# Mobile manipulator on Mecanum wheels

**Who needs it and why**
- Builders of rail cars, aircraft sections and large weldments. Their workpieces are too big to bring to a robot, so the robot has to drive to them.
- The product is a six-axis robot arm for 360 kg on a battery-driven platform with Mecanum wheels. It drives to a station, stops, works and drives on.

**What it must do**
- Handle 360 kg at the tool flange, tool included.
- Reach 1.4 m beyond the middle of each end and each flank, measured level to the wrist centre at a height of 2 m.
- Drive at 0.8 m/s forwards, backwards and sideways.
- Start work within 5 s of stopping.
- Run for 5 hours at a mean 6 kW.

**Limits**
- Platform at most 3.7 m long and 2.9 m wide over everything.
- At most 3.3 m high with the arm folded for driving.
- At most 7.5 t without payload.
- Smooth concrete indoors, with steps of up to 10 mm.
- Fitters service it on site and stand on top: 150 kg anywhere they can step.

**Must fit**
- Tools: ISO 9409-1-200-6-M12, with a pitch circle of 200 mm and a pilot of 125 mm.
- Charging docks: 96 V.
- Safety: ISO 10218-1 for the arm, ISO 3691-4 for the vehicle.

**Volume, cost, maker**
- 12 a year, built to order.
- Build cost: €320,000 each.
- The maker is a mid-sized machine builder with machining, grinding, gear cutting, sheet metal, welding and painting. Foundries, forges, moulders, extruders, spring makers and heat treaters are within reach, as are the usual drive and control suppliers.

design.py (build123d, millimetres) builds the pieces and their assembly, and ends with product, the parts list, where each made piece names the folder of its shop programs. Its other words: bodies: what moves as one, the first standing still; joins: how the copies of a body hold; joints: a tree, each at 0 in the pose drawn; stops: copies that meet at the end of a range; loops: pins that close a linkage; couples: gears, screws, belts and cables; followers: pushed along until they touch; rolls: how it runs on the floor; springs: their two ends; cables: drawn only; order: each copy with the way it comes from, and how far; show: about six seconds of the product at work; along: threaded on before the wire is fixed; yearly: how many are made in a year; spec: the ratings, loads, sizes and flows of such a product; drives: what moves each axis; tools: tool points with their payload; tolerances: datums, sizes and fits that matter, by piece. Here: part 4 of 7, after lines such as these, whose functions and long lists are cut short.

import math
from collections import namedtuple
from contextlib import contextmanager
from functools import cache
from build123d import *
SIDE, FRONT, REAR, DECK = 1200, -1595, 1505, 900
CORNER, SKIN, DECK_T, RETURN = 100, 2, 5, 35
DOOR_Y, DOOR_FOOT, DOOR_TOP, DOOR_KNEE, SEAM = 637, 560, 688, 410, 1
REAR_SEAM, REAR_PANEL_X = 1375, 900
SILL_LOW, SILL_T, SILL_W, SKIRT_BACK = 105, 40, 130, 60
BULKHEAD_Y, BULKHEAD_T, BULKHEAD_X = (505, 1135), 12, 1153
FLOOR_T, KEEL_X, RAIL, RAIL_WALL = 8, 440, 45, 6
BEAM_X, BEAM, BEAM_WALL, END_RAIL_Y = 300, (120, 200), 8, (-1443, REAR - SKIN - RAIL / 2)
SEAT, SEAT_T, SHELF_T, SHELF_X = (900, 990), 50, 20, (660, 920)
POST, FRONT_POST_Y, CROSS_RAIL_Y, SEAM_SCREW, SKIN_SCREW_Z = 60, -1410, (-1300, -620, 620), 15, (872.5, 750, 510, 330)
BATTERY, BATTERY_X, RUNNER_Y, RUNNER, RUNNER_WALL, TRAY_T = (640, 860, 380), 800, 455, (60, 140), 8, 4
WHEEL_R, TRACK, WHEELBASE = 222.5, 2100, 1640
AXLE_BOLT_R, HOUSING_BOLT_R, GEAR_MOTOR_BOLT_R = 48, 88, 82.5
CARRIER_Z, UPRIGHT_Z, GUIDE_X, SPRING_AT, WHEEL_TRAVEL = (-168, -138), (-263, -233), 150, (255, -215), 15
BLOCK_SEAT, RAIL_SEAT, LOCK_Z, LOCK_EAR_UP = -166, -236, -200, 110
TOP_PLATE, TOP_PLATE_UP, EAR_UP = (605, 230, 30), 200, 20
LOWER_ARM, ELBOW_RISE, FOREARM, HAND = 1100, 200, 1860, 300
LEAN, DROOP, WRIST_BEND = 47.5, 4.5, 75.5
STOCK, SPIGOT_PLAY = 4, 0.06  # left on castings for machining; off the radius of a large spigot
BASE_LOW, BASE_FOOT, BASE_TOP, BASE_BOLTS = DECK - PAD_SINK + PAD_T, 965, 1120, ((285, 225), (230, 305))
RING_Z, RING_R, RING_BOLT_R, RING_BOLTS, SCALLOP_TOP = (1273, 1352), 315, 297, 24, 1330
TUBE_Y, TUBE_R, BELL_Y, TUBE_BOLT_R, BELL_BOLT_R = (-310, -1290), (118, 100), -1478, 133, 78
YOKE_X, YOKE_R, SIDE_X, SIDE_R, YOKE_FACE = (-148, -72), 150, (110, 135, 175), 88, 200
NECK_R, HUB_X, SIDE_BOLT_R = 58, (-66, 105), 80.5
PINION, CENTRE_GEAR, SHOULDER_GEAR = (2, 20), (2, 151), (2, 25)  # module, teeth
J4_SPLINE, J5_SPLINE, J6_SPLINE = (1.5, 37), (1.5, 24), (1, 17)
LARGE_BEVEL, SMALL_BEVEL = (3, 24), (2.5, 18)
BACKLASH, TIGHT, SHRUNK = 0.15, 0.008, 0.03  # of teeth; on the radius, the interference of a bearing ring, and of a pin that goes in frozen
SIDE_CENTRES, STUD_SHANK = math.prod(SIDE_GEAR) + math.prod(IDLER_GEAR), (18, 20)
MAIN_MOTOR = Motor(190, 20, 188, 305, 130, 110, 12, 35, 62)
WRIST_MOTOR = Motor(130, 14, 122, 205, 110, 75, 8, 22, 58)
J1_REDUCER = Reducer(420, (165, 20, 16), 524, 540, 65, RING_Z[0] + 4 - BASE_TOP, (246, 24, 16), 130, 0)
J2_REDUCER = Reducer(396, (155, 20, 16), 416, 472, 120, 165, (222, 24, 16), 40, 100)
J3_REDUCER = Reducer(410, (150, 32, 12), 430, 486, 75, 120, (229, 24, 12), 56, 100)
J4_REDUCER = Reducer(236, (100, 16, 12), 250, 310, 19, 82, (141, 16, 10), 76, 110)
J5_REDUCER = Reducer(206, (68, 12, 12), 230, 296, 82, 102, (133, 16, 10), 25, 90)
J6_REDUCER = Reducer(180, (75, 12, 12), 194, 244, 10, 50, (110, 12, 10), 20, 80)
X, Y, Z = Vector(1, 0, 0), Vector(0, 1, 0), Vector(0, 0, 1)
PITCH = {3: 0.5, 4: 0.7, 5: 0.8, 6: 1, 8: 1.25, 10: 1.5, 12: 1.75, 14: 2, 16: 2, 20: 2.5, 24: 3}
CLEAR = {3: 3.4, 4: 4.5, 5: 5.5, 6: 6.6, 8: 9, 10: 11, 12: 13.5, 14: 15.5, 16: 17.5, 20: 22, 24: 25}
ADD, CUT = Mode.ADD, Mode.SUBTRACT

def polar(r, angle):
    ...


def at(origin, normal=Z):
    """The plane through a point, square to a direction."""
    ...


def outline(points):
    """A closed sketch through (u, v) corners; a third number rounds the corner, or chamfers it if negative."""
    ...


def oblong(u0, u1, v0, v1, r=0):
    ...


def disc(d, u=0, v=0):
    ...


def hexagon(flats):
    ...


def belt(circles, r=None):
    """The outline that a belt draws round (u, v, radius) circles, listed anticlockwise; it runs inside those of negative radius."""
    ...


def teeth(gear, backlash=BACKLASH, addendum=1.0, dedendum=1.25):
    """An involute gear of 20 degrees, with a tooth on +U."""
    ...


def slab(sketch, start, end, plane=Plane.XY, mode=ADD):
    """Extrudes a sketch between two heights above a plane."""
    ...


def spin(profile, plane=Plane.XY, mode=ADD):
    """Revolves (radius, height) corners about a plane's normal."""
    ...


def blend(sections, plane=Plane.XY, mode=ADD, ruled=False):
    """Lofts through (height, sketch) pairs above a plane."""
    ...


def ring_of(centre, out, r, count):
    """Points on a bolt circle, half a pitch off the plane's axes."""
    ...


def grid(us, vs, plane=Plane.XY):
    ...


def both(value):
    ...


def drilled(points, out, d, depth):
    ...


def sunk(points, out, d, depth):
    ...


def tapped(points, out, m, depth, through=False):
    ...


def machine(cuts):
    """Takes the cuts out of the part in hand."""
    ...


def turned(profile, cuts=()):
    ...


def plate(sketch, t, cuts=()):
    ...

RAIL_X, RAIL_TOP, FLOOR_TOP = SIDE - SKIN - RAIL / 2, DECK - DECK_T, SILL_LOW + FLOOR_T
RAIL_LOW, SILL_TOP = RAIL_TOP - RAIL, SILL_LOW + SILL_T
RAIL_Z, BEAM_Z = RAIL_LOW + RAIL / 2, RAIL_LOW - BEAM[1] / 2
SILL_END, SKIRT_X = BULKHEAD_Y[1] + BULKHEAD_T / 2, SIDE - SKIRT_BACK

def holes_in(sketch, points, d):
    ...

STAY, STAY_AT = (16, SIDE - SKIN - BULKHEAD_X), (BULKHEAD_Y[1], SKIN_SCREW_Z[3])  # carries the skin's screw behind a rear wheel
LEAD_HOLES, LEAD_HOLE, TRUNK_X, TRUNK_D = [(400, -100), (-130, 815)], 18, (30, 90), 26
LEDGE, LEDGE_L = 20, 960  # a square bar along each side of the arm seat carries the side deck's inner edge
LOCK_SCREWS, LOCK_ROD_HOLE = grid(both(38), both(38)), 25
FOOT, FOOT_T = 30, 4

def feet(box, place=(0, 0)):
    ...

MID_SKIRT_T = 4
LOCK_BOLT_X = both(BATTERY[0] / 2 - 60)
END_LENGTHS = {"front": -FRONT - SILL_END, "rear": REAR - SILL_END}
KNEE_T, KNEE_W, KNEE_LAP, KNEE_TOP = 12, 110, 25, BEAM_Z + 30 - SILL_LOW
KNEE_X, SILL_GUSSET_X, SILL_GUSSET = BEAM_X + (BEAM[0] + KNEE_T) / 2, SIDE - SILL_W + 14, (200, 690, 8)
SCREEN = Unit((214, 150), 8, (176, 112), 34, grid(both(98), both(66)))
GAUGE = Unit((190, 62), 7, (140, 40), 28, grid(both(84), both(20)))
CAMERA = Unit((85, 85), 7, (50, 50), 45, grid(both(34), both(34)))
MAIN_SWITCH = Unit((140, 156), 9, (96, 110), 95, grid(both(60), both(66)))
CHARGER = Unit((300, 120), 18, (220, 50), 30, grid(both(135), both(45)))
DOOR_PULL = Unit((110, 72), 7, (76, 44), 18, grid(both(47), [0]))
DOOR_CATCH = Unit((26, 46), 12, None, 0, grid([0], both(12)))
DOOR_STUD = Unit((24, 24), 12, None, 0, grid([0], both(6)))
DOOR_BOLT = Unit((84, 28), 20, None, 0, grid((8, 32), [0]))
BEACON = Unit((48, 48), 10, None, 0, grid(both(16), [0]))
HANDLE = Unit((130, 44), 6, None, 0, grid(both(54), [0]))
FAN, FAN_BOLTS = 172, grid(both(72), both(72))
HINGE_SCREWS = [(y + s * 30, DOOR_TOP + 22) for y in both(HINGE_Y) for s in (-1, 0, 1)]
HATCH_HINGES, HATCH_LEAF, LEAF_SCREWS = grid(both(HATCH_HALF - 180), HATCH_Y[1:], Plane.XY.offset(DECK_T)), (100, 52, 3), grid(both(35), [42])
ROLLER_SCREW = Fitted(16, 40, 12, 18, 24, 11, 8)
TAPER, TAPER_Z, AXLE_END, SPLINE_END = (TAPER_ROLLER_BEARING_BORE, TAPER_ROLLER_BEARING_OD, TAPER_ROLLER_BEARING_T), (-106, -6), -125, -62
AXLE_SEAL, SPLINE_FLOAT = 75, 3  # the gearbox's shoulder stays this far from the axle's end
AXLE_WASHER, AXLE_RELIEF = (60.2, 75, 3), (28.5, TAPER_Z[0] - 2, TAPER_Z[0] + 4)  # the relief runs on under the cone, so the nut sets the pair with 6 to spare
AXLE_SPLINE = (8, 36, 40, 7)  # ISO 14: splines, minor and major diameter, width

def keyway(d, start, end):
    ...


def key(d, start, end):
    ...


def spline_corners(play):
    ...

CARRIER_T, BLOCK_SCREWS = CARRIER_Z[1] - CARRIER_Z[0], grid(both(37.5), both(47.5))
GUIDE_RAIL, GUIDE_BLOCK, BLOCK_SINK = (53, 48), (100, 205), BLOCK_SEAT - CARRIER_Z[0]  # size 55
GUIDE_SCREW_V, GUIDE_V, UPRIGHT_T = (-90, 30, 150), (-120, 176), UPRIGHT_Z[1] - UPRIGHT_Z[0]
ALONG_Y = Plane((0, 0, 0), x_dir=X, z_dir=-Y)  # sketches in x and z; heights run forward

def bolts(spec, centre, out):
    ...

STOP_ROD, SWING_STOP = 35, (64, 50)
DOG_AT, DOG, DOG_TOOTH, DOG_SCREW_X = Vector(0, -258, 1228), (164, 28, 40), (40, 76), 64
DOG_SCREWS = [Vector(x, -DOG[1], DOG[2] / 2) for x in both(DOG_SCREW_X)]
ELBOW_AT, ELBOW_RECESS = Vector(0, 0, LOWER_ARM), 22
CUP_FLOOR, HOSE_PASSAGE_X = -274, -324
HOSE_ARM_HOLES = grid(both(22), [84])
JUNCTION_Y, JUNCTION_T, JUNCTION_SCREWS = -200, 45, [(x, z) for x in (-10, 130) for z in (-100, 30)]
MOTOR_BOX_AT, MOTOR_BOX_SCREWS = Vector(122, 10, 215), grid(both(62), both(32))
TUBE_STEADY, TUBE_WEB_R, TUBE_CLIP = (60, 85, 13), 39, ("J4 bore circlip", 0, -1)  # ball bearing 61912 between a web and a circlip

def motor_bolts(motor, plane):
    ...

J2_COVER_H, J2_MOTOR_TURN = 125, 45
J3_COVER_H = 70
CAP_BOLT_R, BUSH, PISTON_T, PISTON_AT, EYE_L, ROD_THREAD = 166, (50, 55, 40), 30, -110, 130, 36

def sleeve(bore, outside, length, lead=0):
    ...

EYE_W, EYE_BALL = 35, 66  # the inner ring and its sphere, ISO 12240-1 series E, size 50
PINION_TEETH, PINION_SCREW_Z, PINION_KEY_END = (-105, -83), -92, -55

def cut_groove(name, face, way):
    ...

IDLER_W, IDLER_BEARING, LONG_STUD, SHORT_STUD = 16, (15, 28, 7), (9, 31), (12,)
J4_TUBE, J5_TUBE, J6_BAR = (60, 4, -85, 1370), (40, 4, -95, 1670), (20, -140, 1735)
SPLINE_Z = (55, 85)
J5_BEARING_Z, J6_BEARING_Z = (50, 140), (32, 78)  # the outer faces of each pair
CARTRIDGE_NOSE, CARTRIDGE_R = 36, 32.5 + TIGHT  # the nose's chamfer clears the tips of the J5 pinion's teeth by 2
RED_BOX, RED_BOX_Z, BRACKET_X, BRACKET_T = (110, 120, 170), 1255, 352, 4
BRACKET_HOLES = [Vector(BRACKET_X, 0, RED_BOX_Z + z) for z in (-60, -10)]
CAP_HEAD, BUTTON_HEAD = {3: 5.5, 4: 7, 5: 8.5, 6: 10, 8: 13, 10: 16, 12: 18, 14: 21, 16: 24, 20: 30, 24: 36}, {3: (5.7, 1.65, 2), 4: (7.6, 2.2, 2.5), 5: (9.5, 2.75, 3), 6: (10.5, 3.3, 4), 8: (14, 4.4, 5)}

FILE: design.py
def make_rod_eye():
    """Its pin lies along X; the shank points to -Z."""
    with BuildPart() as eye:
        slab(disc(112), *both(EYE_W / 2 - 2.5), Plane.YZ)
        spin([(0, -40), (14, -40), (31, -62), (31, -EYE_L), (0, -EYE_L)])
        slab(outline([(-44, -30), (-24, -66), (24, -66), (44, -30)]), *both(EYE_W / 2 - 2.5), Plane.YZ)
        Sphere(EYE_BALL / 2 + 0.03, rotation=(0, 90, 0), mode=CUT)
        slab(disc(ROD_THREAD), -EYE_L, 60 - EYE_L, mode=CUT)
    return eye.part


def make_eye_ball():
    with BuildPart() as ball:
        Sphere(EYE_BALL / 2)
        slab(disc(EYE_BALL + 2) - disc(50), *both(EYE_W / 2), mode=Mode.INTERSECT)
    return ball.part


SPRING_STACK = TOP_PLATE_UP - EAR_UP


def make_disc_spring_stack():
    """Its discs face each other in pairs; they are drawn as one grooved sleeve"""
    grooves = 12
    step = SPRING_STACK / grooves
    outer = [p for k in range(grooves) for p in ((31.5, k * step), (31.5, (k + 0.3) * step), (26, (k + 0.5) * step), (31.5, (k + 0.7) * step))]
    return turned([(15.5, 0), *outer, (31.5, SPRING_STACK), (15.5, SPRING_STACK)])


GUIDE_H = BLOCK_SEAT - RAIL_SEAT
GUIDE_RAIL_CUTS, GUIDE_BLOCK_CUTS = [tapped(grid([0], GUIDE_SCREW_V), -Z, 14, 24)], [tapped([p + Z * GUIDE_H for p in BLOCK_SCREWS], Z, 12, 18)]


def rail_section(gap):
    flank = GUIDE_RAIL[0] / 2 + gap
    half = [(flank, 0), (flank, 20 + gap), (flank - 6.5, 26 + gap), (flank - 6.5, 33 - gap), (flank, 39 - gap), (flank, GUIDE_RAIL[1] + gap)]
    return outline(half + [(-u, v) for u, v in half[::-1]])


def make_guide_rail():
    with BuildPart() as rail:
        slab(rail_section(0), -GUIDE_V[1], -GUIDE_V[0], Plane.XZ)
        machine(GUIDE_RAIL_CUTS)
    return rail.part


def make_guide_block():
    with BuildPart() as block:
        slab(oblong(*both(GUIDE_BLOCK[0] / 2), 11, GUIDE_H, 2) - rail_section(0.04), *both(GUIDE_BLOCK[1] / 2), Plane.XZ)
        machine(GUIDE_BLOCK_CUTS)
    return block.part


# The lock is drawn from the shelf up. Its valve is fed with the wheel's brake: open, the oil damps the springs; shut, it holds the carrier while the arm works.
LOCK_UP, LOCK_H, LOCK_FLANGE_T, LOCK_COIL = TOP_PLATE_UP + TOP_PLATE[2] + SHELF_T, 130, 15, Vector(0, 105, 75)
LOCK_ROD_L = LOCK_UP - LOCK_EAR_UP - EAR_UP


def make_lock_cylinder():
    with BuildPart() as cylinder:
        slab(holes_in(oblong(-50, 50, -50, 50, 8), LOCK_SCREWS, CLEAR[10]), 0, LOCK_FLANGE_T)
        spin([(0, LOCK_FLANGE_T), (35, LOCK_FLANGE_T), (35, LOCK_H, -3), (0, LOCK_H)])
        slab(oblong(-20, 20, 20, 62, 3), LOCK_COIL.Z - 35, LOCK_COIL.Z + 35)
        slab(disc(36, 0, LOCK_COIL.Z), -LOCK_COIL.Y, -62, Plane.XZ)
        spin([(0, 0), (10.05, 0), (10.05, 25), (25.05, 25), (25.05, 81), (10.05, 81), (10.05, LOCK_H), (0, LOCK_H)], mode=CUT)
    return cylinder.part


def make_lock_rod():
    tip, top = -LOCK_ROD_L - EAR_UP, LOCK_H + WHEEL_TRAVEL
    with BuildPart() as rod:
        spin([(0, tip), (8, tip), (8, -LOCK_ROD_L), (10, -LOCK_ROD_L), (10, 43), (25, 43), (25, 63), (10, 63), (10, top, -1), (0, top)])
        slab(hexagon(10), top - 10, top, mode=CUT)
    return rod.part


# ---------------------------------------------------------------- bought: motors and reducers

def motor_body(half, corner):
    cut = corner * math.sqrt(2) - half
    return outline([p for k in range(4) for p in (tuple(Vector(half, -cut).rotate(Axis.Z, 90 * k))[:2], tuple(Vector(half, cut).rotate(Axis.Z, 90 * k))[:2])])


def rotor_profile(motor, gap):
    """Bearings, magnets, brake disc and encoder disc."""
    shaft, core, l = motor.shaft / 2 + 2 + gap, 0.28 * motor.body + 8 * gap, motor.length
    return [(shaft, 0.13 * l - gap), (core, 0.13 * l - gap), (core, 0.62 * l + gap), (shaft, 0.62 * l + gap), (shaft, 0.72 * l - gap), (1.2 * core, 0.72 * l - gap), (1.2 * core, 0.75 * l + gap),
            (shaft / 2, 0.75 * l + gap), (shaft / 2, 0.9 * l - gap), (shaft, 0.9 * l - gap), (shaft, 0.92 * l + gap), (0, 0.92 * l + gap)]


def servo_case(motor):
    half, corner = motor.body / 2, motor.bolt_r - CAP_HEAD[motor.thread] / 2 - 2
    with BuildPart() as case:
        slab(holes_in(oblong(*both(motor.flange / 2), *both(motor.flange / 2), 12), motor_bolts(motor, Plane.XY), CLEAR[motor.thread]), 0, motor.flange_t)
        slab(disc(motor.pilot - 0.04), -3, 0)
        for start, end, less in ((motor.flange_t, 0.66 * motor.length, 0), (0.66 * motor.length, 0.67 * motor.length, 2), (0.67 * motor.length, motor.length, 0)):
            slab(motor_body(half - less, corner - less), start, end)
        for k in range(4 * (motor is MAIN_MOTOR)):  # grooves over the tie bolts
            slab(Rot(0, 0, 45 + 90 * k) * oblong(corner - 3, corner + 1, -9, 9), motor.flange_t + 15, motor.length, mode=CUT)
        for u in both(0.2 * motor.body):  # power and encoder sockets
            if motor is WRIST_MOTOR:
                slab(disc(24, u), motor.length, motor.length + 8)
            else:
                slab(disc(30, 0.6 * u, 0.8 * MAIN_MOTOR.length), -half - 20, 1 - half, Plane.XZ)
        spin([(0, -3), (motor.shaft / 2 + 2.05, -3), *rotor_profile(motor, 0.05)], mode=CUT)
    return case.part


MAIN_ROTOR_CUTS = [tapped([Z * -MAIN_MOTOR.shaft_l], -Z, 12, 28)]


def servo_rotor(motor):
    with BuildPart() as rotor:
        spin([(0, -motor.shaft_l), (motor.shaft / 2, -motor.shaft_l, -0.8), (motor.shaft / 2, -6), (motor.shaft / 2 + 2, -6), *rotor_profile(motor, 0)])
        if motor is WRIST_MOTOR:
            key(motor.shaft, 3 - motor.shaft_l, -14)
        else:
            key(motor.shaft, PINION_KEY_END + 1, -9)
            machine(MAIN_ROTOR_CUTS)
    return rotor.part


def make_main_motor():
    return servo_case(MAIN_MOTOR)


def make_main_rotor():
    return servo_rotor(MAIN_MOTOR)


def make_wrist_motor():
    return servo_case(WRIST_MOTOR)


def make_wrist_rotor():
    return servo_rotor(WRIST_MOTOR)


GEAR_MOTOR_L = 385


def gear_motor_shaft(gap):
    return [(22 + gap, -8), (22 + gap, 20 - gap), (48 + gap, 20 - gap), (48 + gap, 60 + gap), (0, 60 + gap)]


def make_wheel_gear_motor():
    with BuildPart() as motor:
        slab(holes_in(oblong(-71, 71, -71, 71, 10), ring_of((0, 0, 0), Z, GEAR_MOTOR_BOLT_R, 4), CLEAR[10]), 0, 15)
        spin([(0, -8), (65 - SPIGOT_PLAY, -8), (65 - SPIGOT_PLAY, 0), (66, 0), (66, 128), (60, 132), (60, 150), (0, 150)])
        slab(motor_body(65, 72), 150, GEAR_MOTOR_L - 45)
        slab(motor_body(60, 68), GEAR_MOTOR_L - 45, GEAR_MOTOR_L)
        slab(oblong(-28, 28, 60, 84, 5), GEAR_MOTOR_L - 100, GEAR_MOTOR_L - 50)
        spin([(0, -8), *gear_motor_shaft(0.05)], mode=CUT)
    return motor.part


def make_wheel_drive_shaft():
    shoulder = CARRIER_Z[0] - AXLE_END + SPLINE_FLOAT
    with BuildPart() as shaft:
        spin([(0, -104), (AXLE_SPLINE[1] / 2 - 0.02, -104, -0.3), (AXLE_SPLINE[1] / 2 - 0.02, shoulder), (22, shoulder), *gear_motor_shaft(0)])
        slab(outline(spline_corners(-0.015)), -103, shoulder)
    return shaft.part


def waist(spec, gap):
    """The parting between case and carrier: two main bearings, with the ring of pins between them."""
    r, end = spec.output / 2 + gap, J1_CARRIER_END if spec is J1_REDUCER else spec.end
    return [(r, 0.36 * end + gap), (r - 5, 0.36 * end + gap), (r - 5, 0.7 * end - gap), (r, 0.7 * end - gap)]


J1_CARRIER_END, TUBE_TOP = 105, RING_Z[1] - BASE_TOP
J1_DRAIN_WAY = Vector(*polar(1, 45))  # the old grease leaves at the floor of the gears' room
J1_DRAIN = tapped([J1_DRAIN_WAY * J1_REDUCER.flange / 2 + Z * (J1_CARRIER_END + 8)], J1_DRAIN_WAY, 10, 50, through=True)
SUNK_CASES, THROUGH_CARRIERS = (J4_REDUCER, J6_REDUCER), {J2_REDUCER: 130, J5_REDUCER: 62}  # grip of the screws through a carrier
SPUR_GEARS = {J1_REDUCER: (128, 62), J2_REDUCER: (80, 59.5), J3_REDUCER: (76.5, 48)}  # crankshaft circle, gear radius


def case_cuts(spec):
    _, _, m = spec.case_bolts
    if spec is J1_REDUCER:
        return [tapped(bolts(spec.case_bolts, Z * spec.end, Z), Z, m, 30), tapped([DOG_AT + Vector(p.X, 0, p.Z - BASE_TOP) for p in DOG_SCREWS], -Y, 16, 26), J1_DRAIN]
    points = bolts(spec.case_bolts, Z * spec.start, Z)
    return [drilled(points, -Z, CLEAR[m], spec.end - spec.start), *([sunk(points, -Z, CAP_HEAD[m] + 1.5, m + 1)] if spec in SUNK_CASES else [])]


def carrier_cuts(spec):
    points, m = bolts(spec.out_bolts, (0, 0, 0), Z), spec.out_bolts[2]
    if spec in THROUGH_CARRIERS:
        return [drilled(points, -Z, CLEAR[m], spec.end), sunk([p + Z * spec.end for p in points], Z, CAP_HEAD[m] + 2, spec.end - THROUGH_CARRIERS[spec])]
    return [tapped(points, -Z, m, 2 * m + 2)]


def make_reducer_case(spec):
    r, body, flange = spec.output / 2 + 0.1, spec.body / 2 - SPIGOT_PLAY, spec.flange / 2 - SPIGOT_PLAY
    back = [(221, spec.end), (221, J1_CARRIER_END + 2), (r, J1_CARRIER_END + 2)] if spec is J1_REDUCER else [(body, spec.end), (body, spec.end + 6, -0.5), (r, spec.end + 6)]
    with BuildPart() as case:
        spin([(r, 8), (body, 8, -0.5), (body, spec.start), (flange, spec.start, -1), (flange, spec.end, -1), *back, *waist(spec, 0.1)[::-1]])
        if spec is J1_REDUCER:  # the flat for the dog
            slab(oblong(*both(DOG[0] / 2 + 1), -flange - 1, DOG_AT.Y), DOG_AT.Z - BASE_TOP, DOG_AT.Z - BASE_TOP + DOG[2] + 1, mode=CUT)
        if spec is J6_REDUCER:  # its screws' heads stand in open scallops
            machine([sunk(bolts(spec.case_bolts, Z * spec.start, Z), -Z, 26, spec.case_bolts[2] + 1)])
            slab(disc(spec.flange + 2) - disc(2 * spec.case_bolts[0]), spec.start, spec.start + spec.case_bolts[2] + 1, mode=CUT)
        machine(case_cuts(spec))
    return case.part


def collar(spec, gap):
    """The input's bearing in the carrier."""
    r, z = spec.bore / 2 + gap, 0.55 * (J1_CARRIER_END if spec is J1_REDUCER else spec.end)
    return [(r, z - gap), (r + 4, z - gap), (r + 4, z + 10 + gap), (r, z + 10 + gap)]


def make_reducer_carrier(spec):
    r, end, bore = spec.output / 2 - 0.02, J1_CARRIER_END if spec is J1_REDUCER else spec.end, spec.bore / 2 + 0.05
    pilot = [(spec.pilot / 2 - 0.02, -5, -0.5), (spec.pilot / 2 - 0.02, 0)] if spec.pilot else []
    if spec is J1_REDUCER:
        inside = [(bore, 30), (50, 30), (50, TUBE_TOP), (44, TUBE_TOP, -1), (44, 0)]
    else:  # the wrist's reducers are bored through: at J5 and J6 an anvil backs the input shaft there, while its mitre gear is pressed on
        inside = [(bore, -5)] if spec in (J4_REDUCER, J5_REDUCER, J6_REDUCER) else [(bore, 10), (0, 10), (0, -5)]
    with BuildPart() as carrier:
        spin([*pilot, (r, 0, -0.5), *waist(spec, -0.02), (r, end), (bore, end), *collar(spec, 0.05)[::-1], *inside])
        machine(carrier_cuts(spec))
        if spec in SPUR_GEARS:
            circle, radius = SPUR_GEARS[spec]
            for k in range(3):
                spin([(0, end), (14, end), (14, end + 2), (radius, end + 2), (radius, end + 16), (0.6 * radius, end + 16), (0.6 * radius, end + 13), (12, end + 13), (12, end + 17), (0, end + 17)],
                     at((*polar(circle, 90 + 120 * k), 0)))
    return carrier.part


def d_bore(d, flat, start, end):
    slab(disc(d) & oblong(-d, flat, -d, d), start, end, mode=CUT)


def socket(spline, start, end):
    slab(teeth(spline, -0.02, 1.2, 1.1), start, end, mode=CUT)


def make_j1_centre_gear():
    with BuildPart() as gear:
        spin([(50.1, 30.5), (J1_REDUCER.bore / 2, 30.5), *collar(J1_REDUCER, 0), (J1_REDUCER.bore / 2, 130), (50.1, 130)])
        slab(teeth(CENTRE_GEAR) - disc(100.2), TUBE_TOP + PINION_TEETH[0], TUBE_TOP + PINION_TEETH[1])
    return gear.part


def make_j2_input_gear():
    top = J2_REDUCER.end + J2_COVER_H
    with BuildPart() as gear:
        spin([(0, 10.5), (J2_REDUCER.bore / 2, 10.5), *collar(J2_REDUCER, 0), (J2_REDUCER.bore / 2, top + PINION_TEETH[0] - 1), (0, top + PINION_TEETH[0] - 1)])
        slab(teeth(SHOULDER_GEAR), top + PINION_TEETH[0] - 1, top + PINION_TEETH[1] - 1)
    return gear.part


def make_j3_input_gear():
    top = J3_REDUCER.end + J3_COVER_H
    with BuildPart() as gear:
        spin([(0, 10.5), (J3_REDUCER.bore / 2, 10.5), *collar(J3_REDUCER, 0), (J3_REDUCER.bore / 2, top - 12), (0, top - 12)])
        slab(disc(MAIN_MOTOR.shaft + 0.02), top - MAIN_MOTOR.shaft_l - 2, top, mode=CUT)
        keyway(MAIN_MOTOR.shaft, top - MAIN_MOTOR.shaft_l - 2, top)
    return gear.part


J4_OUTPUT = J4_REDUCER.end - BELL_Y


def make_j4_input_gear():
    mouth = J4_OUTPUT - J4_TUBE[3] - SPLINE_Z[0]
    with BuildPart() as gear:
        spin([(23, 0), (J4_REDUCER.bore / 2, 0), *collar(J4_REDUCER, 0), (J4_REDUCER.bore / 2, mouth), (23, mouth)])
        socket(J4_SPLINE, mouth - 33, mouth)
    return gear.part


def input_shaft(spec, start, end, flat_from, flat_to):
    with BuildPart() as shaft:
        spin([(0, start), (spec.bore / 2, start), *collar(spec, 0), (spec.bore / 2, end), (0, end)])
        slab(oblong(spec.bore / 2 - 2.5, 30, -20, 20), flat_from, flat_to, mode=CUT)
    return shaft.part


def make_j5_input_gear():
    return input_shaft(J5_REDUCER, HUB_X[0] + 28, J5_REDUCER.end, HUB_X[0] + 28, HUB_X[0] + 56)


J6_OUTPUT = YOKE_FACE + J6_REDUCER.end


def make_j6_input_gear():
    tip = J6_OUTPUT - SIDE_CENTRES - 17
    return input_shaft(J6_REDUCER, -5, tip, tip - 25, tip)


# The mitre gears are drawn from their apex. Their spiral teeth are drawn straight
BEVEL_TOE, BEVEL_ADDENDUM, BEVEL_DEDENDUM = 0.74, 0.85, 1.1  # as parts of the cone distance, and of the module


def bevel_rim(gear):
    """The corners of the blank: front face, toe, heel and back."""
    pitch_r, up, down = math.prod(gear) / 2, BEVEL_ADDENDUM * gear[0] / math.sqrt(2), (BEVEL_DEDENDUM + 0.4) * gear[0] / math.sqrt(2)
    tip, foot = (pitch_r + up, pitch_r - up), (pitch_r - down, pitch_r + down)
    return [*[(BEVEL_TOE * r, BEVEL_TOE * z) for r, z in (foot, tip)], tip, foot]


def bevel_gaps(gear, phase):
    """Cuts the gaps, the first at an angle from +X; they have the shape of a spur gear's on the back cone."""
    module, count = gear
    cone = module * count / math.sqrt(2)
    base = cone * math.cos(math.radians(20))
    roll = lambda r: math.tan(a := math.acos(min(base / r, 1))) - a
    half = lambda r: math.degrees((math.pi * module / 2 + BACKLASH) / (2 * cone) + roll(r) - roll(cone))
    radii = (cone - BEVEL_DEDENDUM * module, cone, cone + 1.3 * module)
    sections = []
    for size in (BEVEL_TOE - 0.1, 1.1):
        plane = Plane(Vector(0, 0, size * cone * math.sqrt(2)), x_dir=(1, 0, -1), z_dir=(1, 0, 1))
        left, right = ([plane.from_local_coords(polar(size * r, side * half(r))) for r in radii] for side in both(1))
        sections.append(Wire([Edge.make_three_point_arc(*left), Edge.make_line(left[2], right[2]), Edge.make_three_point_arc(*right[::-1]), Edge.make_line(right[0], left[0])]))
    gap = Solid.make_loft(sections, ruled=True)
    add([gap.rotate(Axis.Z, phase + 360 * k / count) for k in range(count)], mode=CUT)


def half_tooth(gear):
    return 180 / gear[1]


LARGE_RIM, SMALL_RIM = bevel_rim(LARGE_BEVEL), bevel_rim(SMALL_BEVEL)


def make_j5_bevel_pinion():
    mouth = FOREARM - J5_TUBE[3] - SPLINE_Z[0]
    with BuildPart() as pinion:
        spin([(21 - TIGHT, LARGE_RIM[0][1]), *LARGE_RIM, (28, 44), (28, 50), (25 + TIGHT, 50), (25 + TIGHT, mouth + 12, -0.5), (20.5, mouth + 12), (20.5, mouth), (13, mouth), (13, 84), (18.5, 84), (18.5, 78), (21 - TIGHT, 78)])
        bevel_gaps(LARGE_BEVEL, half_tooth(LARGE_BEVEL))
        cut_groove("J5 shaft circlip", J5_BEARING_Z[1], 1)
        cut_groove("J6 bore circlip", J6_BEARING_Z[0], -1)
        socket(J5_SPLINE, mouth - 33, mouth)
    return pinion.part


def make_j5_bevel_wheel():
    with BuildPart() as wheel:
        spin([(0, LARGE_RIM[0][1]), *LARGE_RIM, (22, 44), (22, 56), (0, 56)])
        bevel_gaps(LARGE_BEVEL, 0)
        d_bore(J5_REDUCER.bore - 0.03, J5_REDUCER.bore / 2 - 2.5, 27, 56)
    return wheel.part


def make_j6_bevel_pinion():
    mouth = FOREARM - J6_BAR[2] - SPLINE_Z[0]
    with BuildPart() as pinion:
        spin([(0, SMALL_RIM[0][1]), *SMALL_RIM, (16.5, 27), (16.5, 32), (15 + TIGHT, 32), (15 + TIGHT, 82, -0.5), (11.5, 82), (11.5, mouth), (0, mouth)])
        bevel_gaps(SMALL_BEVEL, -WRIST_BEND)
        cut_groove("J6 shaft circlip", J6_BEARING_Z[1], 1)
        socket(J6_SPLINE, mouth - 33, mouth)
    return pinion.part


def make_j6_lower_pinion():
    with BuildPart() as pinion:
        spin([(0, SMALL_RIM[0][1]), *SMALL_RIM, (16, 28), (16, 42), (0, 42)])
        bevel_gaps(SMALL_BEVEL, 0)
        d_bore(J6_REDUCER.bore - 0.03, J6_REDUCER.bore / 2 - 2.5, 16.5, 42)
    return pinion.part


def make_j6_bevel_wheel():
    with BuildPart() as wheel:
        spin([(0, SMALL_RIM[0][1]), *SMALL_RIM, (15.5, 28), (15.5, CARTRIDGE_NOSE), (12.5 + TIGHT, CARTRIDGE_NOSE), (12.5 + TIGHT, SIDE_X[1] + 30, -0.5), (0, SIDE_X[1] + 30)])
        bevel_gaps(SMALL_BEVEL, half_tooth(SMALL_BEVEL))
        add(make_side_key().moved(SIDE_KEY_AT), mode=CUT)
    return wheel.part


SIDE_KEY_AT = Plane((8.5, 0, SIDE_X[1] + 18), x_dir=Z, z_dir=X).location


def make_side_key():
    return plate(belt([(-6, 0), (6, 0)], 3.99), 7)


# ---------------------------------------------------------------- bought: electrics and fittings

def make_case(box, fins=0):
    w, l, h = box.size
    with BuildPart() as case:
        slab(holes_in(oblong(*both(w / 2), *both(l / 2 + FOOT), 3), feet(box), CLEAR[box.thread]), 0, FOOT_T)
        slab(oblong(*both(w / 2), *both(l / 2), 4), FOOT_T, h)
        for k in range(fins):
            u = w * ((k + 0.5) / fins - 0.5) * 0.8
            slab(oblong(u - 0.2 * w / fins, u + 0.2 * w / fins, -0.4 * l, 0.1 * l), h - 0.12 * min(w, h), h, mode=CUT)
    return case.part


DATA_SOCKET_Z, DATA_SOCKET_OUT = 333, 16


def make_battery():
    w, l, h = BATTERY
    with BuildPart() as pack:
        slab(holes_in(oblong(*both(w / 2), *both(RUNNER_Y + 22), 3), grid(LOCK_BOLT_X, both(RUNNER_Y)), CLEAR[8]), 0, 6)
        slab(oblong(*both(w / 2), *both(l / 2), 10), 6, h - 30)
        slab(oblong(*both(w / 2 + 4), *both(l / 2 + 4), 14), h - 30, h)
        slab(oblong(-60, 60, 250, 310, 6), -w / 2 - 28, -w / 2, Plane.YZ)  # power socket
        slab(oblong(-50, 50, DATA_SOCKET_Z - 11, DATA_SOCKET_Z + 11, 4), -w / 2 - DATA_SOCKET_OUT, -w / 2, Plane.YZ)  # bus and interlock sockets
    return pack.part


def unit_cuts(unit):
    return [tapped(unit.screws, -Z, 4, HANDLE.high + 1, through=True) if unit is HANDLE else tapped(unit.screws, -Z, 4, 4.5)]


def unit_body(unit, r=3):
    slab(oblong(*both(unit.face[0] / 2), *both(unit.face[1] / 2), r), 0, unit.high)
    if unit.neck:
        slab(oblong(*both(unit.neck[0] / 2), *both(unit.neck[1] / 2), 2), -unit.deep, 0)
    machine(unit_cuts(unit))


def screw_head(plane, d):
    """One of a bought unit's own screws."""
    spin([(0, 0), (d / 2, 0), (d / 2, 0.3 * d, 0.2 * d), (0, 0.3 * d)], plane)
    slab(hexagon(0.35 * d), 0.1 * d, 0.3 * d, plane, CUT)


def make_touch_screen():
    with BuildPart() as screen:
        unit_body(SCREEN)
        slab(oblong(-77, 77, -40, 56), SCREEN.high - 1.5, SCREEN.high, mode=CUT)
        for u in range(-56, 57, 16):  # keys
            slab(oblong(u - 4, u + 4, -60, -52, 1), SCREEN.high, SCREEN.high + 0.8)
    return screen.part


def make_battery_gauge():
    with BuildPart() as gauge:
        unit_body(GAUGE)
        slab(oblong(-72, 72, -22, 22, 3), GAUGE.high - 2, GAUGE.high, mode=CUT)
        for u in range(-56, 57, 28):
            slab(disc(14, u), GAUGE.high - 2, GAUGE.high - 0.5)
        for p in GAUGE.screws:
            screw_head(at(p + Z * GAUGE.high), 7)
    return gauge.part


def make_camera():
    with BuildPart() as camera:
        unit_body(CAMERA)
        slab(disc(44), CAMERA.high - 1, CAMERA.high, mode=CUT)
    return camera.part


def make_main_switch():
    with BuildPart() as switch:
        unit_body(MAIN_SWITCH)
        blend([(MAIN_SWITCH.high, oblong(-46, 46, -30, 62, 8)), (50, oblong(-36, 36, -22, 50, 12))], ruled=True)
        slab(disc(66, 0, 14), 50, 72)
        slab(Rot(0, 0, -20) * oblong(-18, 8, -32, 56, 8), 72, 98)
    return switch.part


def make_charging_plate():
    with BuildPart() as contacts:
        unit_body(CHARGER)
        for u in both(65):
            slab(oblong(u - 50, u + 50, -30, 30, 4), CHARGER.high, CHARGER.high + 4)
    return contacts.part


def make_door_pull():
    with BuildPart() as pull:
        unit_body(DOOR_PULL)
        slab(oblong(-35, 35, -12, 19, 4), 3 - DOOR_PULL.deep, DOOR_PULL.high, mode=CUT)
    return pull.part


def make_door_catch():
    with BuildPart() as catch:
        unit_body(DOOR_CATCH)
    return catch.part


def make_door_stud():
    with BuildPart() as stud:
        unit_body(DOOR_STUD)
    return stud.part


BOLT_THROW = 26


def make_bolt_case():
    with BuildPart() as case:
        unit_body(DOOR_BOLT)
        slab(oblong(-43, 36, -6.1, 6.1), 6.9, 17.1, mode=CUT)
        slab(oblong(-43, -32, -6.1, 6.1), 0, 7, mode=CUT)
        slab(oblong(-30, -22 + BOLT_THROW, -4.1, 4.1), 17, 21, mode=CUT)
    return case.part


def make_door_bolt():
    with BuildPart() as bolt:
        slab(oblong(-70, 4, -6, 6), 7, 17)
        slab(oblong(-70, -60, -6, 6), 0.3, 7)
        slab(oblong(-30, -22, -4, 4), 17, 34)
    return bolt.part


HINGE_OUT, KNUCKLE, LEAF_T = 6.5, 12, 6
HINGE_CUTS = [tapped([(u, HINGE_SCREWS[0][1] - DOOR_TOP, -HINGE_OUT - SKIN) for u in (-30, 0, 30)], Z, 6, LEAF_T, through=True)]


def hinge_leaf(way, knuckles):
    inside = -HINGE_OUT - SKIN
    slab(oblong(-50, 50, way * 0.6, way * 36), inside - LEAF_T, inside)
    for start, end in knuckles:
        slab(disc(KNUCKLE), start, end, Plane.YZ)
        slab(oblong(start, end, way * 0.6, way * 3.4), inside, -3)


def make_fixed_hinge_leaf():
    with BuildPart() as leaf:
        hinge_leaf(1, [(-50, -20.1), (20.1, 50)])
        slab(disc(6), -21, 21, Plane.YZ)
        machine(HINGE_CUTS)
    return leaf.part


def make_door_hinge_leaf():
    with BuildPart() as leaf:
        hinge_leaf(-1, [(-20, 20)])
        slab(disc(6.1), -21, 21, Plane.YZ, CUT)
    return leaf.part


def make_hatch_hinge_leaf():
    """Two of these make a hinge; its pin is left out"""
    length, width, t = HATCH_LEAF
    with BuildPart() as leaf:
        slab(holes_in(oblong(*both(length / 2), 6, width, 3), LEAF_SCREWS, CLEAR[5]), 0, t)
        for start in (-length / 2, 0):
            slab(outline([(7, 0), (7, t), (5, t), (5, 10, 5), (-5, 10, 5), (-5, 0, 5)]), start + 0.1, start + length / 4 - 0.1, Plane.YZ)
    return leaf.part


def make_deck_handle():
    with BuildPart() as handle:
        slab(oblong(*both(HANDLE.face[0] / 2), *both(HANDLE.face[1] / 2), 10), 0, HANDLE.high + 1)
        slab(outline([(-44, 6), (44, 6), (30, 22, 6), (8, 22, 6)]), -13, 13, Plane.XZ)
        machine(unit_cuts(HANDLE))
    return handle.part


def make_beacon():
    with BuildPart() as beacon:
        spin([(0, 0), (24, 0), (24, 10, -2), (10, 12), (10, 24), (17, 30), (19, 70), (0, 70)])
        machine(unit_cuts(BEACON))
    return beacon.part


def make_beacon_lens():
    return turned([(0, 70), *[p for z in range(70, 150, 20) for p in ((19, z), (19, z + 17), (17.5, z + 18.5))], (19, 150), (19, 162, 4), (0, 162)])


def make_stop_button():
    return turned([(0, -47), (10.5, -47), (10.5, -14), (11, -14), (11, 0), (30, 0), (30, 1.5), (14.5, 1.5), (14.5, 12), (7.1, 12), (7.1, 6), (8.6, 6), (8.6, -2), (0, -2)])


def make_stop_mushroom():
    return turned([(0, 3), (8.5, 3), (8.5, 6), (7, 6), (7, 20), (20, 22), (20, 36, 6), (0, 39)])


def push_button(head):
    return turned([(0, -47), (10.5, -47), (10.5, -14), (11, -14), (11, 0), (25, 0), (25, 1.5), (14.5, 1.5), (14.5, 12), *head])


def make_start_button():
    return push_button([(11, 12), (11, 15, 2), (0, 15)])


def make_fault_lamp():
    return push_button([(11, 12), (11, 20, 7), (0, 20)])


def make_key_switch():
    with BuildPart() as switch:
        add(push_button([(10, 12), (10, 22), (0, 22)]))
        slab(oblong(-1.2, 1.2, -11, 11), 22, 46)
    return switch.part


def make_reset_button():
    return push_button([(9, 12), (9, 18), (19, 20), (19, 32, 6), (0, 34)])


def make_antenna():
    return turned([(0, -14), (11, -14), (11, 0), (32, 0), (30, 16, 6), (0, 18)])


def make_panel_nut():
    return plate(hexagon(27) - disc(22), 6)


SCANNER_CUTS = [tapped(grid(both(20), [0]), -Z, 6, 12)]


def make_scanner():
    with BuildPart() as scanner:
        slab(oblong(-30, 30, -30, 30, 6), 0, 36)
        machine(SCANNER_CUTS)
    return scanner.part


def make_scanner_window():
    return turned([(0, 36), (26, 36), (29, 84, 3), (0, 84)])


FAN_CUTS = [tapped(FAN_BOLTS, -Z, 4, 8)]


def make_fan():
    with BuildPart() as fan:
        slab(oblong(*both(FAN / 2), *both(FAN / 2), 12) - disc(160), 0, 50)
        slab(disc(70), 6, 50)
        for k in range(7):
            slab(Rot(0, 0, 360 * k / 7) * oblong(30, 82, -10, 10), 42, 50)
        machine(FAN_CUTS)
    return fan.part


PLUG_BOX_H, PLUG_Z, TRUNK_Z, HOOD_L = 125, 1075, 1030, 100


def make_plug_box():
    with BuildPart() as box:
        slab(holes_in(oblong(-180, 180, -125, 125, 6), grid(both(160), both(90)), CLEAR[8]), 0, 8)
        slab(oblong(-146, 146, -125, 125, 6), 8, PLUG_BOX_H)
        slab(oblong(-150, 150, -130, 130) - oblong(-144, 144, -123, 123, 4), PLUG_BOX_H - 26, PLUG_BOX_H - 24, mode=CUT)  # the lid's seam, and its two catches
        slab(oblong(-153, 153, 24, 42, 2), PLUG_BOX_H - 55, PLUG_BOX_H - 5)
        for x in TRUNK_X:  # the trunks' hoods, with their glands
            slab(oblong(x - 21.5, x + 21.5, PLUG_Z - TRUNK_Z - 47, PLUG_Z - TRUNK_Z + 47, 6), PLUG_BOX_H, PLUG_BOX_H + HOOD_L - 26)
            slab(disc(40, x, PLUG_Z - TRUNK_Z), PLUG_BOX_H + HOOD_L - 26, PLUG_BOX_H + HOOD_L)
    return box.part


GLAND = (-35, 85)

RED_BOX_CUTS = [tapped([(0, p.Z - RED_BOX_Z, 0) for p in BRACKET_HOLES], -Z, 6, 10)]


def make_signal_box():
    with BuildPart() as box:
        slab(oblong(*both(RED_BOX[1] / 2), *both(RED_BOX[2] / 2), 5), 0, RED_BOX[0])
        slab(disc(22, *GLAND), RED_BOX[2] / 2, RED_BOX[2] / 2 + 24, Plane.XZ)
        half_w, half_h = RED_BOX[1] / 2, RED_BOX[2] / 2
        slab(oblong(-half_h - 1, half_h + 1, -1, RED_BOX[0] + 1) - oblong(1.5 - half_h, half_h - 1.5, 1.5, RED_BOX[0] - 1.5), 7 - half_w, 8 - half_w, Plane.YZ, CUT)  # the lid's seam
        for p in grid((10 - half_h, 0, half_h - 10), (7, RED_BOX[0] - 7), Plane.YZ.offset(-half_w)):
            screw_head(at(p, -X), 7)
        machine(RED_BOX_CUTS)
    return box.part


def make_junction_box():
    with BuildPart() as box:
        slab(holes_in(oblong(-60, 194, -132, 60, 6), JUNCTION_SCREWS, CLEAR[6]), 0, JUNCTION_T)
        for p in grid((36, 89), (0, -40)):  # ports for the tool's air and signals
            slab(Pos(p) * (hexagon(24) - disc(14)), JUNCTION_T, JUNCTION_T + 8)
        for p in grid([126], (-10, -45, -75), Plane.XY.offset(JUNCTION_T)):
            screw_head(at(p), 8)
    return box.part


HOSE_D, MOTOR_BOX_H = 56, 70


def make_motor_box():
    with BuildPart() as box:
        slab(holes_in(oblong(-74, 74, -44, 44, 6), MOTOR_BOX_SCREWS, CLEAR[6]), 0, 6)
        slab(oblong(-52, 52, -44, 44, 6), 6, MOTOR_BOX_H)
    return box.part


def make_hose_clamp():
    with BuildPart() as clamp:
        slab(holes_in(oblong(-16, 16, -56, 56, 6), grid([0], both(46)), CLEAR[8]), 0, 8)
        slab(oblong(-37, 37, 4, 86, 20) - disc(HOSE_D + 6, 0, 45), -16, 16, Plane.YZ)
    return clamp.part


# The hose leaves the lower arm's passage, and crosses the elbow's cup at a slant.
HOSE_BEND, HOSE_SLANT = 3.25 * HOSE_D, 52
HOSE_EYE = Vector(HOSE_PASSAGE_X - HOSE_BEND + polar(HOSE_BEND, HOSE_SLANT)[0], 0, LOWER_ARM - 170 + polar(HOSE_BEND, HOSE_SLANT)[1])
HOSE_WAY = Z.rotate(Axis.Y, -HOSE_SLANT)


def make_hose_arm():
    """Drawn in the lower arm's frame, about the elbow's axis."""
    eye = Plane(HOSE_EYE - ELBOW_AT, x_dir=Y, z_dir=HOSE_WAY)
    with BuildPart() as arm:
        slab(holes_in(oblong(-34, 34, -4, 98, 5), HOSE_ARM_HOLES, CLEAR[8]), CUP_FLOOR - 6, CUP_FLOOR, Plane.YZ)
        slab(outline([(CUP_FLOOR - 3, 16), (CUP_FLOOR - 3, 66), (-380, 8), (-364, -4)]), -8, 8, ALONG_Y)
        slab(oblong(-40, 40, -40, 40, 22), -13, 13, eye)
        slab(disc(HOSE_D + 8), -40, 40, eye, CUT)
    return arm.part


def stop_pad(length, width, height, spacing, m):
    with BuildPart() as pad:
        slab(oblong(*both(length / 2), *both(width / 2), 4), 0, height)
        machine([drilled(grid(both(spacing), [0]), -Z, CLEAR[m], height), sunk(grid(both(spacing), [0], Plane.XY.offset(height)), Z, CAP_HEAD[m] + 2, height - 8)])
    return pad.part


def make_shoulder_stop():
    return stop_pad(86, 60, 26, 28, 8)


def make_swing_stop():
    return sleeve(STOP_ROD - 1, *SWING_STOP, 3)  # stretched onto the rod, so that it stays at its lug


def make_elbow_stop():
    return stop_pad(56, 30, 18, 18, 6)


# ---------------------------------------------------------------- the copies, in the order of assembly

PIECES, PLACES, BODIES, JOINS, JOINTS, STOPS, COUPLES, FOLLOWERS, SPRINGS, DRIVES = {}, {}, {"platform": []}, [], [], [], [], [], [], []
BENCHES = [[]]
YELLOW, RED, BLACK, GREY, PALE = "#e3c400 paint", "#b3141c paint", "#1d1d1f paint", "#3a3b3d paint", "#c3c4c0 paint"
S235, S355, DC01, C45, CRMO, CASE_STEEL = "mild steel S235", "structural steel S355", "steel DC01", "steel C45", "alloy steel 42CrMo4", "case-hardening steel 16MnCr5"
IRON, DUCTILE, ALUMINIUM = "cast iron", "ductile iron", "aluminium 6061-T6"


def made(material, finish, *names, **more):
    for name in names:
        PIECES[name] = {"folder": name.lower().replace(" ", "_"), "material": material, "finish": finish, **more}


def thread(male, d, pitch, start, end):
    return {"male": male, "d": d, "pitch": pitch, "from": Vector(start), "to": Vector(end)}


def bought(name, sold_as, finish="steel", grams=None, cuts=(), threads=(), material="steel"):
    threads = [*threads, *[thread(False, c.d, PITCH[c.d], p, p - c.out * c.depth) for c in cuts if c.kind.startswith("tap") for p in c.points]]
    PIECES[name] = {"bought": sold_as, "material": material, "finish": finish, **({"grams": grams} if grams else {}), **({"threads": threads} if threads else {})}


def spot(place, point=(0, 0, 0)):
    return (place * Pos(point)).position


def aim(place, way):
    return spot(place, way) - spot(place)


def copy(piece, place, body):
    PLACES.setdefault(piece, []).append(place)
    BODIES.setdefault(body, []).append(name := f"{piece}-{len(PLACES[piece])}")
    return name


def step(names, way=None, travel=0, **more):
    BENCHES[-1].append({"put": list(names), **({"from": way, "travel": travel} if way is not None else {}), **more})


def fit(piece, place, body, way=None, travel=300, join=None, to=()):
    """Adds one copy in a step of its own; join names how it is fastened to the copies in to."""
    name = copy(piece, place, body)
    step([name], way, travel)
    JOINS.extend([name, other, join] for other in to)
    return name


def fit_all(piece, places, body, way, travel=300, join=None, to=()):
    names = [copy(piece, place, body) for place in places]
    step(names, way, travel)
    JOINS.extend([name, other, join] for name in names for other in to)
    return names


def fit_unit(parts, way=None, travel=300):
    """The parts of one bought unit, as (piece, place, body), go in together."""
    names = [copy(*part) for part in parts]
    step(names, way, travel)
    return names


@contextmanager
def aside(name, way=None, travel=600, **more):
    """What is fitted inside is built on a bench of its own, and then put in as one."""
    BENCHES.append([])
    yield
    steps = BENCHES.pop()
    BENCHES[-1].append({"group": name, "steps": steps})
    step([f"@{name}"], way, travel, **more)


def screws(m, length, frame, points, out, body, button=False, path=None, painted=False):
    """Screws whose heads bear at the points of a frame; on the wheels and the arm they go in with thread lock. Where the way in is crooked, path gives it for each point."""
    piece = f"{'Button' if button else 'Painted' if painted else 'Cap'} screw M{m}x{length}"
    PIECES[piece] = {"bought": f"{'ISO7380' if button else 'ISO4762'} M{m}x{length}", "finish": "zinc steel" if button else RED if painted else "blackened steel"}
    if m > 20:
        bought(piece, f"socket cap screw M{m} x {length}, class 12.9", "blackened steel", threads=[thread(True, m, PITCH[m], (0, 0, 0), (0, 0, -length))])
    if path is None:
        fit_all(piece, [frame * at(p, out).location for p in points], body, aim(frame, out), length + 2)
    for p in points if path else []:
        step([copy(piece, frame * at(p, out).location, body)], path=[aim(frame, move) for move in path(Vector(p))])


def radially(out, lift, away):
    """A screw's way in from the side of its bolt circle."""
    return lambda p: [out * lift, (p - out * p.dot(out)).normalized() * away]


def grease_plugs(frame, cuts, body):
    for cut in cuts:
        fit_all("Grease plug", [frame * on(p, cut.out) for p in cut.points], body, aim(frame, cut.out), 14)


def lifted(points, shift):
    return [Vector(p) + shift for p in points]


BEARINGS = {"6214": (70, 125, 24), "6014": (70, 110, 20), "6013": (65, 100, 18), "6010": (50, 80, 16), "16012": (60, 95, 11), "61912": TUBE_STEADY, "61808": (40, 52, 7),
            "61902": IDLER_BEARING, "61804": (20, 32, 7), "61806": (30, 42, 7), "6205": (25, 52, 15)}
OPEN_BEARINGS = ("6014", "16012", "61902", "6205")  # they run in the gears' oil or grease, which passes them to the seals


def bearing(size, place, inner_body, outer_body, way=None, travel=120, shaft=None, housing=None):
    """Both rings; those whose seat is already there are pressed on or in. The outer seats are M7, and drawn at the ring's size"""
    for ring in ("inner", "outer"):
        bought(f"Bearing {size} {ring}", "{} ball bearing {}, {} x {} x {}".format("open" if size in OPEN_BEARINGS else "sealed", size, *BEARINGS[size]))
    rings = fit_unit([(f"Bearing {size} inner", place, inner_body), (f"Bearing {size} outer", place, outer_body)], way, travel)
    JOINS.extend([ring, other, "press"] for ring, other in zip(rings, (shaft, housing)) if other)
    return rings


def hinge(name, on, moves, place, axis=Z, **more):
    JOINTS.append({"name": name, "type": "hinge", "on": on, "moves": moves, "at": spot(place), "axis": aim(place, axis), **more})


def on(origin, normal=Z, turn=0):
    return at(origin, normal).location * Rot(0, 0, turn)


def toward(origin, normal, u):
    return Plane(Vector(origin), x_dir=u, z_dir=normal).location


HERE, P = Location(), "platform"

# The frame is MIG welded in a fixture.
made(S355, GREY, "Bulkhead", "Main beam", "Wheel shelf", "Middle floor", "Front floor", "Rear floor", "Front knee", "Rear knee", "Sill gusset")
made(S235, GREY, "Left rail", "Right rail", "Front rail", "Rear rail", "Cross rail", "Door post", "Corner post", "Battery runner", "Battery tray", "Front stiffener", "Skin stay", "Deck ledge", "Ballast plate")
made(S355, YELLOW, "Arm seat", "Front sill", "Rear sill")
made(S235, YELLOW, "Middle skirt", "Front deck", "Rear deck", "Side deck", "Hatch")
floor = fit("Middle floor", Pos(0, 0, SILL_LOW), P)
bulkheads, keels, sills, ENDS = {}, {}, {}, {"front": Pos(0, FRONT, SILL_LOW), "rear": Pos(0, REAR, SILL_LOW) * Rot(0, 0, 180)}
WHEEL_FRAMES = {(sx, sy): toward((sx * TRACK / 2, sy * WHEELBASE / 2, WHEEL_R), X * sx, Y * sx) for sy in both(1) for sx in both(1)}
LEVEL = Rot(-90, 0, 0)  # turns a plate's Z upright in a wheel's frame
for sy, end in zip(both(1), ENDS):
    inner = fit("Bulkhead", on((0, sy * BULKHEAD_Y[0] + BULKHEAD_T / 2, 0), -Y), P, Y * sy, 100, "weld", [floor])
    keels[end] = Pos(0, sy * WHEELBASE / 2, SILL_LOW)
    keel = fit(f"{end.title()} floor", keels[end], P, Y * sy, 100, "weld", [inner])
    shelves = fit_all("Wheel shelf", [WHEEL_FRAMES[sx, sy] * Pos(0, TOP_PLATE_UP + TOP_PLATE[2], 0) * LEVEL for sx in both(1)], P, Y * sy, 100, "weld", [inner])
    outer = fit("Bulkhead", on((0, sy * BULKHEAD_Y[1] + BULKHEAD_T / 2, 0), -Y), P, Y * sy, 100, "weld", [keel, *shelves])
    sills[end] = fit(f"{end.title()} sill", ENDS[end], P, Y * sy, 100, "weld", [outer])
    bulkheads[sy] = [inner, outer]
fit_all("Battery runner", [toward((x, y, FLOOR_TOP + RUNNER[1] / 2), X, Y) for x in both(BATTERY_X) for y in both(RUNNER_Y)], P, Z, 900, "weld", [floor])
for sx in both(1):
    fit("Middle skirt", toward((sx * (SKIRT_X - MID_SKIRT_T), 0, 0), X * sx, Y * sx), P, X * sx, 100, "weld", [floor])
beams = fit_all("Main beam", [on((x, 0, BEAM_Z), Y) for x in both(BEAM_X)], P, Z, 300, "weld", bulkheads[-1] + bulkheads[1])
arm_seat = fit("Arm seat", Pos(0, 0, RAIL_LOW), P, Z, 100, "weld", beams)
for sx in both(1):
    fit("Deck ledge", on((sx * (SEAT[0] + LEDGE) / 2, -LEDGE_L / 2, RAIL_TOP - LEDGE / 2), Y), P, X * sx, 100, "weld", [arm_seat])
for sy, (end, E) in zip(both(1), ENDS.items()):
    carried = [sills[end], bulkheads[sy][1]]
    for hand, beam in zip(both(1), beams[::-sy]):
        fit(f"{end.title()} knee", E * on(X * (hand * KNEE_X - KNEE_T / 2), X), P, aim(E, X * hand), 100, "weld", [*carried, beam])
        fit("Sill gusset", E * on((hand * SILL_GUSSET_X - SILL_GUSSET[2] / 2, END_LENGTHS[end], SILL_T), X), P, Y * sy, 100, "weld", carried)
rails = {sx: fit(piece, on((sx * RAIL_X, 0, RAIL_Z), Y), P, X * sx, 100, "weld", bulkheads[-1] + bulkheads[1]) for sx, piece in zip(both(1), ("Left rail", "Right rail"))}
fit_all("Cross rail", [on((0, y, RAIL_Z), X) for y in CROSS_RAIL_Y], P, Z, 100, "weld", rails.values())
fit("Front rail", on((0, END_RAIL_Y[0], RAIL_Z), X), P, Z, 100, "weld", [*rails.values(), *beams])
rear_rail = fit("Rear rail", on((0, REAR - SKIN - RAIL / 2, RAIL_Z), X), P, Z, 100, "weld", beams)
for sx in both(1):
    turn = Rot(0, 0, 90 - 90 * sx)
    fit_all("Door post", [Pos(sx * RAIL_X, y, 0) * turn for y in both(DOOR_Y)], P, X * sx, 100, "weld", [rails[sx]])
    fit_all("Corner post", [Pos(sx * RAIL_X, y, 0) * turn for y in (FRONT_POST_Y, REAR_SEAM)], P, X * sx, 100, "weld", [rails[sx]])
    fit("Skin stay", on((sx * BULKHEAD_X, *STAY_AT), X * sx), P, X * sx, 100, "weld", bulkheads[1][1:])
fit_all("Corner post", [Pos(x, REAR - SKIN - RAIL / 2, 0) * Rot(0, 0, 90) for x in both(REAR_PANEL_X)], P, Y, 100, "weld", [rear_rail])

# Wheel modules
made(C45, PALE, "Right hand wheel plate", "Left hand wheel plate", "Wheel hub")
made(S355, GREY, "Carrier", "Spring ear", "Lock ear", "Top plate", "Upright", "Gusset", "Axle housing")
made(CRMO, "steel", "Axle")
made(S355, "steel", "Spring sleeve", "Roller core")
made("stainless steel 303", "steel", "Thrust collar")
made("rubber PU", "#8a4216 plastic", "Roller tyre")  # polyurethane rubber of 95 Shore A, cured round the primed core: a tread this thick cannot be injected
made("hardened shaft steel", "steel", "Roller shaft")
PIECES["Axle"]["threads"] = [thread(True, 60, 2, Z * AXLE_END, Z * AXLE_RELIEF[1])]
GEAR_MOTOR = "AC servo gear motor 96 V 1.5 kW, 300 N m at 43 rpm from its planetary gearbox of 70:1 with splined shaft 8 x 36 x 40, brake 24 V 9 N m, encoder"
bought("Wheel gear motor", GEAR_MOTOR, BLACK, 24000)
bought("Wheel drive shaft", GEAR_MOTOR, grams=2500)
bought("Guide rail", "roller profile rail size 55, tapped from below, with long block", grams=4100, cuts=GUIDE_RAIL_CUTS)
bought("Guide block", "roller profile rail size 55, tapped from below, with long block", grams=5400, cuts=GUIDE_BLOCK_CUTS)
LOCK = "hydraulic locking damper, bore 50, through rod 20, stroke 36, holds 35 kN, seat valve 24 V 8 W shut without current"
bought("Lock cylinder", LOCK, BLACK, 4300)
bought("Lock rod", LOCK, "chrome", 900, threads=[thread(True, 16, PITCH[16], Z * -LOCK_ROD_L, Z * -(LOCK_ROD_L + EAR_UP))])
bought("Disc spring stack", "stack of 42 disc springs DIN 2093 A 63, free length 206, 9.2 kN as fitted", "blackened steel", 2700, material="spring steel")
for ring, material, grams in (("outer", "bearing steel 100Cr6", 290), ("inner", "bearing steel 100Cr6 ring and rollers, pressed steel cage", 590)):
    bought(f"Taper roller bearing {ring} ring", "taper roller bearing 30212, 60 x 110 x 23.75", "ground steel", grams, material=material)
bought("Stop washer", "heavy washer DIN 7349, 21 x 44 x 8")
bought("Axle washer", "hardened support washer DIN 988 S, 60 x 75 x 3")
bought("Axle lock nut", "self-locking lock nut KMK 12, M60 x 2", threads=[thread(False, 60, 2, (0, 0, 0), Z * 13)])
bought("Axle seal", "rotary shaft seal 75 x 110 x 10", "black rubber", material="rubber NBR")
bought("Needle bearing", "drawn cup needle bearing HK2538, 25 x 32 x 38, greased for life", grams=65)
bought("Roller seal", "sealing ring G 35 x 42 x 4", "black rubber", material="rubber NBR")
bought("Thrust bearing", "needle thrust bearing AXK 2542 between two hardened washers AS 2542, 25 x 42 x 4", grams=25)
bought("Roller screw", "shoulder screw ISO 7379, {} x {}, M{}, 12.9, thread lock".format(*ROLLER_SCREW), "zinc steel",
       threads=[thread(True, ROLLER_SCREW.thread, PITCH[ROLLER_SCREW.thread], Z * -ROLLER_SCREW.length, Z * -(ROLLER_SCREW.length + ROLLER_SCREW.thread_l))])
WHEELS = []
